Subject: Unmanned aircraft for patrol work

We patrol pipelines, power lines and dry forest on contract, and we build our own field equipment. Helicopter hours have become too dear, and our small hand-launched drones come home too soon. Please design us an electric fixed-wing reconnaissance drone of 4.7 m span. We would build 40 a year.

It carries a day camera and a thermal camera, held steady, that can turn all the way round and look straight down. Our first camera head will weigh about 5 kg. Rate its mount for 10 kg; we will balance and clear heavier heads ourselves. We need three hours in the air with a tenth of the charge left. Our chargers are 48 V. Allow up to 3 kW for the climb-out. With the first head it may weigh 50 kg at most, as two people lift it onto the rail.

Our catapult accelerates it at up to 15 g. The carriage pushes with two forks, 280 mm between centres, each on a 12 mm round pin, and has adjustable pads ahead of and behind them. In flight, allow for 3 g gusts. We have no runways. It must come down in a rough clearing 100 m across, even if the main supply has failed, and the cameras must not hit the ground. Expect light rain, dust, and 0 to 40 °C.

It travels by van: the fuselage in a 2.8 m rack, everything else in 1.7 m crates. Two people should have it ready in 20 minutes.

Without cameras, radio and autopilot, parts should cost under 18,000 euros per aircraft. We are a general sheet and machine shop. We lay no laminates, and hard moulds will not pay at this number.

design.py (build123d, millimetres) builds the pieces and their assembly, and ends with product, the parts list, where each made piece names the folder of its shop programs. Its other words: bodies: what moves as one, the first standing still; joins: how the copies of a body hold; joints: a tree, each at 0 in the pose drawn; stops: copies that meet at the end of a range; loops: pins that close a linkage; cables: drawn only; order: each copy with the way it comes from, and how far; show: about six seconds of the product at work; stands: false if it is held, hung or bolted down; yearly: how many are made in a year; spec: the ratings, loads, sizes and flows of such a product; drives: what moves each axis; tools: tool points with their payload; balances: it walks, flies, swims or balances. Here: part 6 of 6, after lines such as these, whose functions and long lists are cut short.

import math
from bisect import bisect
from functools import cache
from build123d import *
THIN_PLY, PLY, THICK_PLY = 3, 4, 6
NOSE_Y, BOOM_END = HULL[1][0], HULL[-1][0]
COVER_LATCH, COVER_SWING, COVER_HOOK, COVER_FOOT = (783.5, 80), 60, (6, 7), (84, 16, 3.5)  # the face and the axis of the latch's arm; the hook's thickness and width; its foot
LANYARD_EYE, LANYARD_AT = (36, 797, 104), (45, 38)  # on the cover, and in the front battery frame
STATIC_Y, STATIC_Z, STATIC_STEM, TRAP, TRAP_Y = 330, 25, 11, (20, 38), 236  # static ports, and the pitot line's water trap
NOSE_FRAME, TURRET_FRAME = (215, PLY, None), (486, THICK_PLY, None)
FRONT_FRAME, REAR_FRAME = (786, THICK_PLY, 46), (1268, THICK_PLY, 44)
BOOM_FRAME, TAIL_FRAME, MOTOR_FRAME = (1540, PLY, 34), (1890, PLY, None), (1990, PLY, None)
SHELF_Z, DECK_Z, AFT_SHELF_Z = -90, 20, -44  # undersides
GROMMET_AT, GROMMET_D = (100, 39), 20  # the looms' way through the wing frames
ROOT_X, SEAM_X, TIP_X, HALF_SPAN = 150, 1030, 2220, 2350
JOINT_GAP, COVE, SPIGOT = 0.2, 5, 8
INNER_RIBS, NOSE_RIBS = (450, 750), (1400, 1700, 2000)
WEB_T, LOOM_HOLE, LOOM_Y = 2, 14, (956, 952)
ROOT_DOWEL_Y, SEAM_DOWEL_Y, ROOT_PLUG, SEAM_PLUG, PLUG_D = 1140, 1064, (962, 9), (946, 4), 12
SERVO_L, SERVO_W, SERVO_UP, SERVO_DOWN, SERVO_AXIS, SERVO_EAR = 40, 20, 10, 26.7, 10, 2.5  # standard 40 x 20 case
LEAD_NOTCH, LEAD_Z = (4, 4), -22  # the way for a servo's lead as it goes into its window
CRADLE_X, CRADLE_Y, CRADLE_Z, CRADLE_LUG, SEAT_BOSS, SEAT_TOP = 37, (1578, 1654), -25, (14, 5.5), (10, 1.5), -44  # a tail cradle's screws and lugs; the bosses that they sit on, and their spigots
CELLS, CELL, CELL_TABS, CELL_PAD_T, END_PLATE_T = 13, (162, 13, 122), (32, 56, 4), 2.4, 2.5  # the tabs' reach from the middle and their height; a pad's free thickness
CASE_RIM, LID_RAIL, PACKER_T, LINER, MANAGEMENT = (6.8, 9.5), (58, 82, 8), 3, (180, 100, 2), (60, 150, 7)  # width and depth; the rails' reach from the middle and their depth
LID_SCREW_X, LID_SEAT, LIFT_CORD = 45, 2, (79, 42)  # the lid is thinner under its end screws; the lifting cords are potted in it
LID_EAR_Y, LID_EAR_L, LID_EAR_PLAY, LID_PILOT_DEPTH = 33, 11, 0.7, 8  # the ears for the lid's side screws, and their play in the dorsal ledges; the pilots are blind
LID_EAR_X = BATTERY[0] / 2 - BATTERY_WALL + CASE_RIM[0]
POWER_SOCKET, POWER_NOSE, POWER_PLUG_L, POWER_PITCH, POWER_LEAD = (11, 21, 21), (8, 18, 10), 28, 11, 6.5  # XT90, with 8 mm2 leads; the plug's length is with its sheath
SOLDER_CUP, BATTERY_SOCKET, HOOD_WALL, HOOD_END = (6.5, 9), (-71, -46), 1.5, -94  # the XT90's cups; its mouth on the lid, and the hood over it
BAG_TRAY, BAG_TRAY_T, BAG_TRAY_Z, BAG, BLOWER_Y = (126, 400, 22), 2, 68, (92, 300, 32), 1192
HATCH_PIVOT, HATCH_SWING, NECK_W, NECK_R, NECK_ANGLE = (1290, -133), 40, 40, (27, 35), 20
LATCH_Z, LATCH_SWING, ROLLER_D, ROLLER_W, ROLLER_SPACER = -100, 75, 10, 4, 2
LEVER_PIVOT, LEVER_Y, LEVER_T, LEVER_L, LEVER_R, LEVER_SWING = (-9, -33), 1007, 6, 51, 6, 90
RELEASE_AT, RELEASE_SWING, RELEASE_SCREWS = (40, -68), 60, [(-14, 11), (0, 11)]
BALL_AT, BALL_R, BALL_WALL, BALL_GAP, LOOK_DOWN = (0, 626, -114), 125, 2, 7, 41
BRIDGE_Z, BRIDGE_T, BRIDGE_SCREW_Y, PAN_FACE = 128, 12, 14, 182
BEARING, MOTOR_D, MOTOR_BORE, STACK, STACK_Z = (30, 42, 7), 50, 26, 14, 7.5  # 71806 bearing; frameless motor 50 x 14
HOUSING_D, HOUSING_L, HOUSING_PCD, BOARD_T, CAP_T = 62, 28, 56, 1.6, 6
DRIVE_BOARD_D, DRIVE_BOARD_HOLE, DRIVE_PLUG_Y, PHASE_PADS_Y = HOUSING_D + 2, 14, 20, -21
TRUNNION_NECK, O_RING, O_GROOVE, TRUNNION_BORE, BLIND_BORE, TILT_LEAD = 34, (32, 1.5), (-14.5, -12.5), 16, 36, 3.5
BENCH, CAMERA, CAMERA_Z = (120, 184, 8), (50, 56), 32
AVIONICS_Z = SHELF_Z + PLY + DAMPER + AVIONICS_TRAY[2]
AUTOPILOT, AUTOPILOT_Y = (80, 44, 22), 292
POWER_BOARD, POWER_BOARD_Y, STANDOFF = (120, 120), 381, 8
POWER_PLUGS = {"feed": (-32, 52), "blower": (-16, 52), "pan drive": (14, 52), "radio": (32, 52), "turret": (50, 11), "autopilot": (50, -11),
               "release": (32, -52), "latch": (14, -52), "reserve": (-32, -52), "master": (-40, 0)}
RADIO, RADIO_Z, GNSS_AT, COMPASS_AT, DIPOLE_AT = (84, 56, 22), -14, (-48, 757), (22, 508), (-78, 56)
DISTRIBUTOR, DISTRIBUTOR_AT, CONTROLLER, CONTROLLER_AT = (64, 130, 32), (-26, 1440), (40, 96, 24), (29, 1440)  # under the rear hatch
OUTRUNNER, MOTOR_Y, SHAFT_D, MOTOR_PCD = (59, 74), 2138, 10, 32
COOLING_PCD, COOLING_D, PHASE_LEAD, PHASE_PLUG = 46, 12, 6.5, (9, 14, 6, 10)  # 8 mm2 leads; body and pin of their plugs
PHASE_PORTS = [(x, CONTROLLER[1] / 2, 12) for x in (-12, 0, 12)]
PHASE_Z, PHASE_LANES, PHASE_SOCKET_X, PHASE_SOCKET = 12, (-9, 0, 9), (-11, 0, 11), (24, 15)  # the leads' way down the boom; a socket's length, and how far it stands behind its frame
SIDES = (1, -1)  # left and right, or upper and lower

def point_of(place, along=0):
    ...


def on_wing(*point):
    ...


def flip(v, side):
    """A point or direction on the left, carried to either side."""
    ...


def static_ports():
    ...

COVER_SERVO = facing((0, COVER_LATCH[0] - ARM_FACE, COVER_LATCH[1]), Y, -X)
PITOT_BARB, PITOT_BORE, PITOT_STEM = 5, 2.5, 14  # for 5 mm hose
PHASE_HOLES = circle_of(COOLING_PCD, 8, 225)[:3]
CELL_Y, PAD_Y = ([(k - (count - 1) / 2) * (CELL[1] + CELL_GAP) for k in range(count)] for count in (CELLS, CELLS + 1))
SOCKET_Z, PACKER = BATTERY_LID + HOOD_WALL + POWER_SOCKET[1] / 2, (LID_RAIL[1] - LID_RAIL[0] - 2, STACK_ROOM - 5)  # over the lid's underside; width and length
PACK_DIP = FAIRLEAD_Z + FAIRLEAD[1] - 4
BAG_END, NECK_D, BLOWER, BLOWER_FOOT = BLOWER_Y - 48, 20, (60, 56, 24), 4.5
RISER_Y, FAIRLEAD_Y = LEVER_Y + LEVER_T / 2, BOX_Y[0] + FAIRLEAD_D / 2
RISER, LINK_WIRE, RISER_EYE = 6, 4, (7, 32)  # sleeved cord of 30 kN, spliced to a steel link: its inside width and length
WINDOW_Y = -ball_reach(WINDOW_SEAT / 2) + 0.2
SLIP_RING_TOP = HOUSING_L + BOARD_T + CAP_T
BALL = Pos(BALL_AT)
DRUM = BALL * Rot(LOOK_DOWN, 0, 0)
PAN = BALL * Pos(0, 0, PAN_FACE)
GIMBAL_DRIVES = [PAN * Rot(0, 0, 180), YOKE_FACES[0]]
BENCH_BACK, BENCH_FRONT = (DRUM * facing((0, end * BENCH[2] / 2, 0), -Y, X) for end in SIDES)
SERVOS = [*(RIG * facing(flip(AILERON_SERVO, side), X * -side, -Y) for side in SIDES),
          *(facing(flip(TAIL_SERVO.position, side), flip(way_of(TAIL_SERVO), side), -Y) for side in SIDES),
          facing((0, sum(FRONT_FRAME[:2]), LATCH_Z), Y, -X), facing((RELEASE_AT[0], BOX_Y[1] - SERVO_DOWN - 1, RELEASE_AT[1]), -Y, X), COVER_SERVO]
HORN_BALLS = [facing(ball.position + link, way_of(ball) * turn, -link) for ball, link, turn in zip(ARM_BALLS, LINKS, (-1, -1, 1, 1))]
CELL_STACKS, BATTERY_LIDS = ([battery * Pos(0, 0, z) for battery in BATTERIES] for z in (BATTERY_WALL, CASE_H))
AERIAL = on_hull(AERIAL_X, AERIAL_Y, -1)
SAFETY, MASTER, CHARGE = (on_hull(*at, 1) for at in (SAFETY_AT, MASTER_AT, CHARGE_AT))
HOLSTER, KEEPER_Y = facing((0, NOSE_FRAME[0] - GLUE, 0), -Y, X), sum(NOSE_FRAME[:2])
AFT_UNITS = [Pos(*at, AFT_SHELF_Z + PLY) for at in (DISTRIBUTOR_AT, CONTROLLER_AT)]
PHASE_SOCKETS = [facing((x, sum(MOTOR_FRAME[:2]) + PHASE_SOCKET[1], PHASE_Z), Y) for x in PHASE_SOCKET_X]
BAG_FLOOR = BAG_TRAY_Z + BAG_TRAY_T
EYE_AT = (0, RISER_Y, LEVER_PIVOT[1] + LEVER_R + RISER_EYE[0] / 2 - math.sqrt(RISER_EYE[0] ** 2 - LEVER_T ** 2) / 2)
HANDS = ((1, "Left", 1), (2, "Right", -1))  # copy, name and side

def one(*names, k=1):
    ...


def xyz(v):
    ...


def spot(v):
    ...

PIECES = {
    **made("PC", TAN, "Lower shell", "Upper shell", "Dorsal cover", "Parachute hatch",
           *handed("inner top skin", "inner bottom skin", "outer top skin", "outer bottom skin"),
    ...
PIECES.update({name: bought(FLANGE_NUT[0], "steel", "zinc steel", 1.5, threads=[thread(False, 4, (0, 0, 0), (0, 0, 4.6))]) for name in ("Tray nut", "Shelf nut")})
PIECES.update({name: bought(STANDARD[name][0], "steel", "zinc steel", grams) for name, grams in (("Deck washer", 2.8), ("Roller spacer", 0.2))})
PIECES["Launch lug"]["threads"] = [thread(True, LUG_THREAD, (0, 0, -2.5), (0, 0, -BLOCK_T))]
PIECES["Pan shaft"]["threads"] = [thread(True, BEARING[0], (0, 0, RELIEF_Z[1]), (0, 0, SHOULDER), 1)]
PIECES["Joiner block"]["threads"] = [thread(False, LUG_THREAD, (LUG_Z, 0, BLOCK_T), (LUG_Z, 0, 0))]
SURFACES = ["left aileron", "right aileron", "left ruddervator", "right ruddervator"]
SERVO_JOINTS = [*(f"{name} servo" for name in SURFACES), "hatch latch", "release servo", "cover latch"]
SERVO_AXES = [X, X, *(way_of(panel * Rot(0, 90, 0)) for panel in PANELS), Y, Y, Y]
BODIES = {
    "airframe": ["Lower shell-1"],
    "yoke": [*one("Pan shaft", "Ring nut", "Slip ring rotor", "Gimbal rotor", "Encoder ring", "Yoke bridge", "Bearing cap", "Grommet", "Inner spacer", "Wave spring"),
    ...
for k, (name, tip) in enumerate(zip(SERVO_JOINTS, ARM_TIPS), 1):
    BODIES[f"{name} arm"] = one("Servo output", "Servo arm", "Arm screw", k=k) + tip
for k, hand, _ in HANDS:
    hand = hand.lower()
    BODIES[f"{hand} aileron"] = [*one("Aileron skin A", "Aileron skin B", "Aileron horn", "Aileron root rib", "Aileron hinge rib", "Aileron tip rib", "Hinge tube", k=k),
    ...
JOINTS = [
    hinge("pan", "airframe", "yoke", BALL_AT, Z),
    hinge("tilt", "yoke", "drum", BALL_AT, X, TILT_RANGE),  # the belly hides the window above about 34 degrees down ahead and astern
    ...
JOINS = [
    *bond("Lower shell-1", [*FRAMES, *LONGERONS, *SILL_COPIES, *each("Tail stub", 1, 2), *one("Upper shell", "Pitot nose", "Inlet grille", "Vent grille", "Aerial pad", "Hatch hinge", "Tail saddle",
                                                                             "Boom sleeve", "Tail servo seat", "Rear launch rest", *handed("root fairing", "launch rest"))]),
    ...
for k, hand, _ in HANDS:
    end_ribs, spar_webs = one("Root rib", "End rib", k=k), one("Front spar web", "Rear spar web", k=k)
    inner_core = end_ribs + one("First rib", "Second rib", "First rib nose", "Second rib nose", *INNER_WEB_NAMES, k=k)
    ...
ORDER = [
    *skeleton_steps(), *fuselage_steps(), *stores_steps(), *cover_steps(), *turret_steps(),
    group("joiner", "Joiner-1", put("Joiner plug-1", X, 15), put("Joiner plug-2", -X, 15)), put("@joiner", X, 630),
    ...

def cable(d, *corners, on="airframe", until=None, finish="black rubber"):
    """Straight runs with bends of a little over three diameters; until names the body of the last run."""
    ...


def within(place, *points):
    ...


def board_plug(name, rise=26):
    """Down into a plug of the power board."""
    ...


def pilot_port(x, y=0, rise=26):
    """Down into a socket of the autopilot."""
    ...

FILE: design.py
def harness():
    (unit_x, unit_y), (controller_x, _) = DISTRIBUTOR_AT, CONTROLLER_AT
    unit_front, unit_rear, unit_top = unit_y - DISTRIBUTOR[1] / 2, unit_y + DISTRIBUTOR[1] / 2, AFT_SHELF_Z + PLY + DISTRIBUTOR[2]
    controller_front, radio_face, hose_z = CONTROLLER_AT[1] - CONTROLLER[1] / 2, TURRET_FRAME[0] - RADIO[2], AVIONICS_Z + 11
    lane_z, bay = 13, (TURRET_FRAME[0] - 18, FRONT_FRAME[0] + 24)
    red, white, cables = "#a02018 rubber", "white plastic", []
    def loom(x, rise, lane):
        """From behind the rear battery frame, forward past the batteries and the turret."""
        side, z = math.copysign(1, x), GROMMET_AT[1] + rise
        return (side * 94, 1292, 24 + rise), (side * 94, 1255, 24 + rise), (x, 1190, z), (x, 880, z), (lane, bay[1], lane_z), (lane, bay[0], lane_z)
    socket_x, cups = BATTERY_SOCKET[0], BATTERY_SOCKET[1] - POWER_SOCKET[2] - SOLDER_CUP[1]
    (low, high), tab_z, past_ears = (SOCKET_Z + side * POWER_PITCH / 2 for side in (-1, 1)), -4.5, -(LID_EAR_X + LID_EAR_PLAY + POWER_LEAD / 2)
    for (k, _, side), lid, port in zip(HANDS, BATTERY_LIDS, static_ports()):
        for pole, (z, finish) in enumerate(((low, red), (high, "black rubber"))):
            start = (lid * Pos(socket_x, BATTERY_SOCKET[1] + POWER_PLUG_L, z)).position
            beside = [(socket_x, 945, start.Z), (past_ears, 985, 71 + 7 * pole), (past_ears, 1100, 63 + 7 * pole), (past_ears, 1272, 49 + 7 * pole)]  # the front module's leads pass the rear one on the right
            way = beside if k == 1 else [(socket_x, 1225, start.Z), (-60, 1280, 71 + 7 * pole)]
            inlet = (unit_x - 10 * (1 + side) - 1, 1396 + 14 * pole)
            cables.append(cable(POWER_LEAD, start, *way, (*inlet, 30 + 14 * pole), (*inlet, unit_top), finish=finish))
        cables += [
            # Copper braid of 2 x 12 inside a module, given by its thickness
            cable(2, *within(lid, (CELL_TABS[0], CELL_Y[-1], tab_z - 3), (18, CELL_Y[-1], tab_z), (18, MANAGEMENT[1] / 2, tab_z)), finish=red),
            cable(2, *within(lid, (-18, -MANAGEMENT[1] / 2, tab_z), (-18, cups - 7, tab_z), (socket_x, cups - 7, tab_z), (socket_x, cups - 7, low), (socket_x, cups, low)), finish=red),
            cable(2, *within(lid, (-CELL_TABS[1], CELL_Y[0] - 0.5, tab_z - 1), (socket_x, CELL_Y[0] - 0.5, tab_z - 1), (socket_x, CELL_Y[0] - 0.5, high), (socket_x, cups, high))),
            *(cable(3, *within(lid, *((a * LIFT_CORD[0], b * LIFT_CORD[1], z) for b, z in ((-1, 0), (-1, 14), (1, 14), (1, 0)))), finish=white) for a in SIDES),
            cable(4, (unit_x + side * 26, unit_front, -30), (unit_x + side * 26, 1352, -30), *(flip(p, side) for p in (
                (93, 1292, 13), (93, 1245, 13), (92, 1110, -32), (92, 985, -32), on_wing(104, *ROOT_PLUG), on_wing(ROOT_X - 12, *ROOT_PLUG)))),
            cable(4, *(flip(on_wing(*p), side) for p in ((ROOT_X + JOINT_GAP + 14, *ROOT_PLUG), (220, *ROOT_PLUG), *((x, y, 5) for x, y in zip(INNER_RIBS, LOOM_Y)), (960, *SEAM_PLUG), (SEAM_X - 12, *SEAM_PLUG)))),
            cable(3, on_wing(side * (SEAM_X + JOINT_GAP + 14), *SEAM_PLUG), *within(SERVOS[k - 1], (32, -4 * side, LEAD_Z), (SERVO_AXIS, 0, LEAD_Z))),
            cable(3, *within(SERVOS[k + 1], (SERVO_AXIS, 0, LEAD_Z), (42, 0, LEAD_Z)), (side * 12 - 16, BOOM_FRAME[0] + 8, -20), (side * 12 - 16, unit_rear, -20)),
            cable(2, *within(GIMBAL_DRIVES[k - 1], (0, PHASE_PADS_Y, STACK_Z + STACK + 4), (0, PHASE_PADS_Y, HOUSING_L)), on=("airframe", "yoke")[k - 1]),
            cable(2.5, *within(BENCH_BACK, (29, -65, -20 * k), (29, -54, -20 * k), (40, -42, -20 * k), (40, -side * 24, -20 * k), (CAMERA[0] / 2, -side * 24, -20 * k)), on="drum"),
            cable(7, *within(port, (0, 0, -STATIC_STEM), (0, 0, -38)), (side * 80, AUTOPILOT_Y, hose_z), (side * AUTOPILOT[0] / 2, AUTOPILOT_Y, hose_z), finish="clear"),
        ]
    for lane, port, place, (x, z) in zip(PHASE_LANES, PHASE_PORTS, PHASE_SOCKETS, PHASE_HOLES):
        cables += [cable(PHASE_LEAD, *within(AFT_UNITS[1] * Pos(port), (0, PHASE_PLUG[1], 0), (0, PHASE_PLUG[1] + 12, 0)), (lane, CRADLE_Y[0] - 16, PHASE_Z), (lane, TAIL_FRAME[0], PHASE_Z),
                         point_of(place, -60), point_of(place, -PHASE_SOCKET[0])),
                   cable(PHASE_LEAD, point_of(place, PHASE_PLUG[1]), point_of(place, 30), (x, MOTOR_Y - 36, z), (x, MOTOR_Y + 1, z))]
    to_turret = [(0, 0, 6), (0, 0, BRIDGE_Z - PAN_FACE + 3.5)]
    down_arm = [(46, 0, BRIDGE_Z + 3.5), (60, 0, 116), (86, 0, 116), (86, 0, 70)]
    cap_z, (stay_x, stay_z) = HOUSING_L + BOARD_T + 2, LANYARD_AT
    return cables + [
        cable(POWER_LEAD, (unit_x + 12, 1385, unit_top), (unit_x + 12, 1385, 22), *within(SAFETY, (0, 5, -62), (0, 5, -23.5)), finish=red),
        cable(POWER_LEAD, *within(SAFETY, (0, -5, -23.5), (0, -5, -62)), (controller_x - 5, 1336, -29), (controller_x - 5, controller_front, -29), finish=red),
        cable(POWER_LEAD, (unit_x + 25, 1396, unit_top), (unit_x + 25, 1396, 36), (controller_x + 5, 1346, 36), (controller_x + 5, 1346, -29), (controller_x + 5, controller_front, -29)),
        cable(3, (unit_x + 28, unit_front, -21), (unit_x + 28, 1362, -21), (controller_x, 1362, -21), (controller_x, controller_front, -21)),
        cable(6, *within(CHARGE, (0, 0, -23.5), (0, 0, -50)), (-16, 1335, -16), (-16, unit_front, -16), finish=red),
        cable(4, (-40, unit_front, -18), (-40, 1350, -18), *loom(-102, 2, -102), *board_plug("feed"), finish=red),  # four leads of 0.5 mm2: two to the board, and two from it back to the unit's servo node
        cable(4, (0, BLOWER_Y + BLOWER[1] / 2 - 2, BAG_FLOOR + 10), (0, 1284, BAG_FLOOR + 10), (-20, 1304, 48), (-66, 1300, 28), (-89, 1284, 19), *loom(-98, -3, -95)[1:], *board_plug("blower", 38), finish=red),
        cable(6, (-4, unit_front, -14), (-4, 1350, -14), *loom(100, 2, 102), (70, 400, 6), *pilot_port(28, 0, 44)),
        cable(4, (-28, KEEPER_Y, 38), (-28, 250, 38), *board_plug("reserve", 50), finish=red),
        cable(4, *within(MASTER, (0, 0, -23.5), (0, 0, -40)), (-24, 470, 72), *board_plug("master", 100), finish=red),
        cable(3, *within(SERVOS[4], (SERVO_AXIS, 0, LEAD_Z), (60, 0, LEAD_Z)), (-110, 760, lane_z), (-110, bay[0] - 10, lane_z), (-72, 370, -28), *board_plug("latch", 24)),
        cable(3, *within(SERVOS[5], (SERVO_AXIS, 0, LEAD_Z), (44, 0, LEAD_Z)), (92, 1046, -45), (92, 930, -45), (93, bay[1], lane_z), (93, bay[0], lane_z), *board_plug("release", 44)),
        cable(3, (-15, radio_face, 8), (-15, 445, 8), (DIPOLE_AT[0], 450, DIPOLE_AT[1]), (DIPOLE_AT[0], TURRET_FRAME[0] - 2, DIPOLE_AT[1])),
        cable(3, (-30, radio_face, 0), (-30, 440, 0), (-60, 400, 0), (-60, 300, -36), (-40, 240, -52), *within(AERIAL, (0, 0, -56), (0, 0, -11))),
        cable(3, (0, radio_face, 0), (0, 400, 0), *pilot_port(0, 12, 32)),
        cable(3, *within(Pos(*GNSS_AT, 34), (19, -19, 0), (30, -30, 0)), (-8, 716, 66), (56, 680, 66), (56, bay[0], 62), *pilot_port(10, 12, 32)),
        cable(3, *within(COVER_SERVO, (SERVO_AXIS, 0, LEAD_Z), (52, 0, LEAD_Z)), (-52, 680, 66), (-52, bay[0], 62), (-8, 360, 20), *board_plug("latch", 50)),
        cable(2.5, (*COMPASS_AT, DECK_Z + THICK_PLY + 9), (*COMPASS_AT, 50), (COMPASS_AT[0], 420, 50), *pilot_port(-8, 12, 32)),
        cable(7, (0, NOSE_Y + PITOT_STEM, 0), (0, 48, 0), (0, 82, -36), (0, 200, hose_z), (0, TRAP_Y - TRAP[0] / 2, hose_z), finish="clear"),
        cable(7, (0, TRAP_Y + TRAP[0] / 2, hose_z), (0, AUTOPILOT_Y - AUTOPILOT[1] / 2, hose_z), finish="clear"),
        cable(RISER, (0, RISER_Y, EYE_AT[2] - RISER_EYE[1] - LINK_WIRE), (0, RISER_Y, PACK_DIP), finish=white),  # the riser, as far as the bag
        cable(2, *within(Pos(LANYARD_EYE), (5, 0, 0), (34, 0, -12)), (70, 748, 76), (stay_x + 8, 748, 60), (stay_x, 774, stay_z), (stay_x, sum(FRONT_FRAME[:2]), stay_z), finish=white),  # the dorsal cover's lanyard
        cable(4, *board_plug("autopilot", 32)[::-1], *pilot_port(34, 14, 20), finish=red),
        cable(3, *board_plug("radio", 24)[::-1], (POWER_PLUGS["radio"][0], radio_face, AVIONICS_Z + STANDOFF + BOARD_T + 24), finish=red),
        cable(4, *board_plug("turret", 130)[::-1], (22, 480, 76), (18, 545, 76), *within(PAN, (0, -46, SLIP_RING_TOP + 3), (0, -11, SLIP_RING_TOP + 3))),
        cable(TILT_LEAD, *board_plug("pan drive", 124)[::-1], (6, 540, 62), *within(GIMBAL_DRIVES[0], (0, 48, cap_z), (0, DRIVE_PLUG_Y, cap_z))),
        cable(TILT_LEAD, *within(PAN * Pos(2, 0, 0), *to_turret), *within(BALL, *down_arm), *within(GIMBAL_DRIVES[1], (0, 46, cap_z), (0, DRIVE_PLUG_Y, cap_z)), on="yoke"),
        cable(TILT_LEAD, *within(PAN * Pos(-2, 0, 0), *to_turret), *within(BALL * Rot(0, 0, 180), *down_arm, (99, 0, 40), (99, 0, 0)),
              *within(BENCH_BACK, (-47, 0, 4), (-47, 0, -30), (-29, -35, -30), (-29, -65, -30)), on="yoke", until=("drum", 7)),
    ]


product = {
    "name": "Electric fixed-wing reconnaissance drone, 4.7 m span",
    "yearly": 40,
    "pieces": PIECES,
    "bodies": BODIES,
    "joins": JOINS,
    "joints": JOINTS,
    "loops": [{"between": [f"{name} pushrod", name], "at": spot(ball.position), "axis": xyz(axis)} for name, ball, axis in zip(SURFACES, HORN_BALLS, SERVO_AXES)],
    "stops": [*({"joint": f"{name} blade", "at": at, "between": [f"Blade-{k}", "Propeller hub-1"]} for k, name in enumerate(("first", "second"), 1) for at in (0, 90)),
              {"joint": "parachute hatch", "at": 0, "between": ["Hatch catch-1", "Battery tray-1"]},
              {"joint": "parachute hatch", "at": HATCH_SWING, "between": ["Hatch neck-1", "Hatch hinge-1"]},
              *({"joint": "release lever", "at": at, "between": ["Release lever-1", "Release bracket-1"]} for at in (0, LEVER_SWING))],
    "drives": [*({"joint": name, "by": one("Gimbal stator", "Gimbal rotor", k=k), "rated": 0.42, "peak": 0.55, "speed": 120} for k, name in enumerate(("pan", "tilt"), 1)),
               {"joint": "propeller", "by": one("Motor stator", "Motor rotor"), "rated": 3, "peak": 5, "speed": 36000},
               *({"joint": name, "by": one("Servo case", "Servo output", k=k), "rated": 2, "peak": 3.2, "speed": 300} for k, name in enumerate(SERVO_JOINTS, 1))],
    # The turret is the payload: the one drawn weighs 5 kg and is part of the 45, and its mount is rated for one of 10
    "tools": [{"on": "Turret mount-1", "at": spot(BALL_AT), "payload_kg": 10}, {"on": "Window-1", "at": spot(within(DRUM, (0, WINDOW_Y, 0))[0]), "payload_kg": 0}],
    # 48 V, 120 A: two battery modules, each through its protection board, XT90 plug and two 8 mm2 leads, to the distribution unit, where the charge socket also ends.
    #   The unit's battery switches conduct both ways, so the cells take the propeller's braking energy; they are on while the autopilot is.
    #   70 A through the safety plug, which cuts the drive, to the motor controller and back by the black lead; three 8 mm2 phase leads go on, through combs, to the sockets of the propeller motor's plugs.
    # 7.4 V, 20 A: the unit's servo node, commanded over the aft loom, to both tail servos and, through the wing plugs, both aileron servos (4.5 A each at stall, each fused); it also signals the motor controller.
    # 48 V, 7 A: the power board, from a fused branch of the unit. If that fails the board changes over to the nose battery, which it keeps charged and measures, and which gives up to 10 A, as it then carries the flight servos too; the master plug cuts both.
    #   5 A, fused, back to the second input of the unit's servo node; so the flight servos work without the main batteries. Diodes keep this current from the motor and the modules.
    #   2.5 A, switched, to the airbag blower; so parachute and airbag both work without the main batteries. Four converters of 5 A give:
    #   12 V, 4.3 A: through the slip ring (three ways a pole) to the tilt drive board and the video processor, which feeds both cameras.
    #   12 V, 3.5 A: to the pan drive board and the radio, each through its own fuse.
    #   7.4 V, 1 A: to the autopilot, and from there to compass and satellite aerial.
    #   7.4 V, 4.5 A: to the two latch servos, which share a plug and its bus, and the release servo; no two of them run together.
    # Each drive board has the three-phase bridge (2.5 A, 0.55 N m) of its gimbal motor, and the sensor that reads its encoder ring. No drive has a brake.
    # Each pair of light leads and each loom is drawn as one cable, and the ties that hold them to longerons and frames are left out
    "cables": harness(),
    "order": ORDER,
    "show": [{"move": {"first blade": 90, "second blade": 90}, "seconds": 0.6},
             {"move": {"propeller": 720, "pan": 60, "tilt": -35, **dict(zip(SERVO_JOINTS, (20, -20, 25, 25)))}, "seconds": 1.5, "steady": True},
             {"move": {"propeller": 1440, "pan": -60, "tilt": 45, **dict(zip(SERVO_JOINTS, (-20, 20, -25, -25)))}, "seconds": 1.5, "steady": True},
             {"move": {"propeller": 1800, "pan": 0, "tilt": 0, **dict.fromkeys(SERVO_JOINTS[:4], 0)}, "seconds": 1},
             {"move": {"first blade": 0, "second blade": 0, "hatch latch": LATCH_SWING}, "seconds": 0.5},
             {"move": {"parachute hatch": HATCH_SWING, "cover latch": COVER_SWING}, "seconds": 0.6},
             {"move": {"release servo": RELEASE_SWING}, "seconds": 0.3},
             {"move": {"release lever": LEVER_SWING}, "seconds": 0.3}],
    "balances": True,
    "stands": False,
    "spec": {"grams": 45000, "size": [2 * HALF_SPAN, None, None], "volts": 48, "watts": 3000},
}
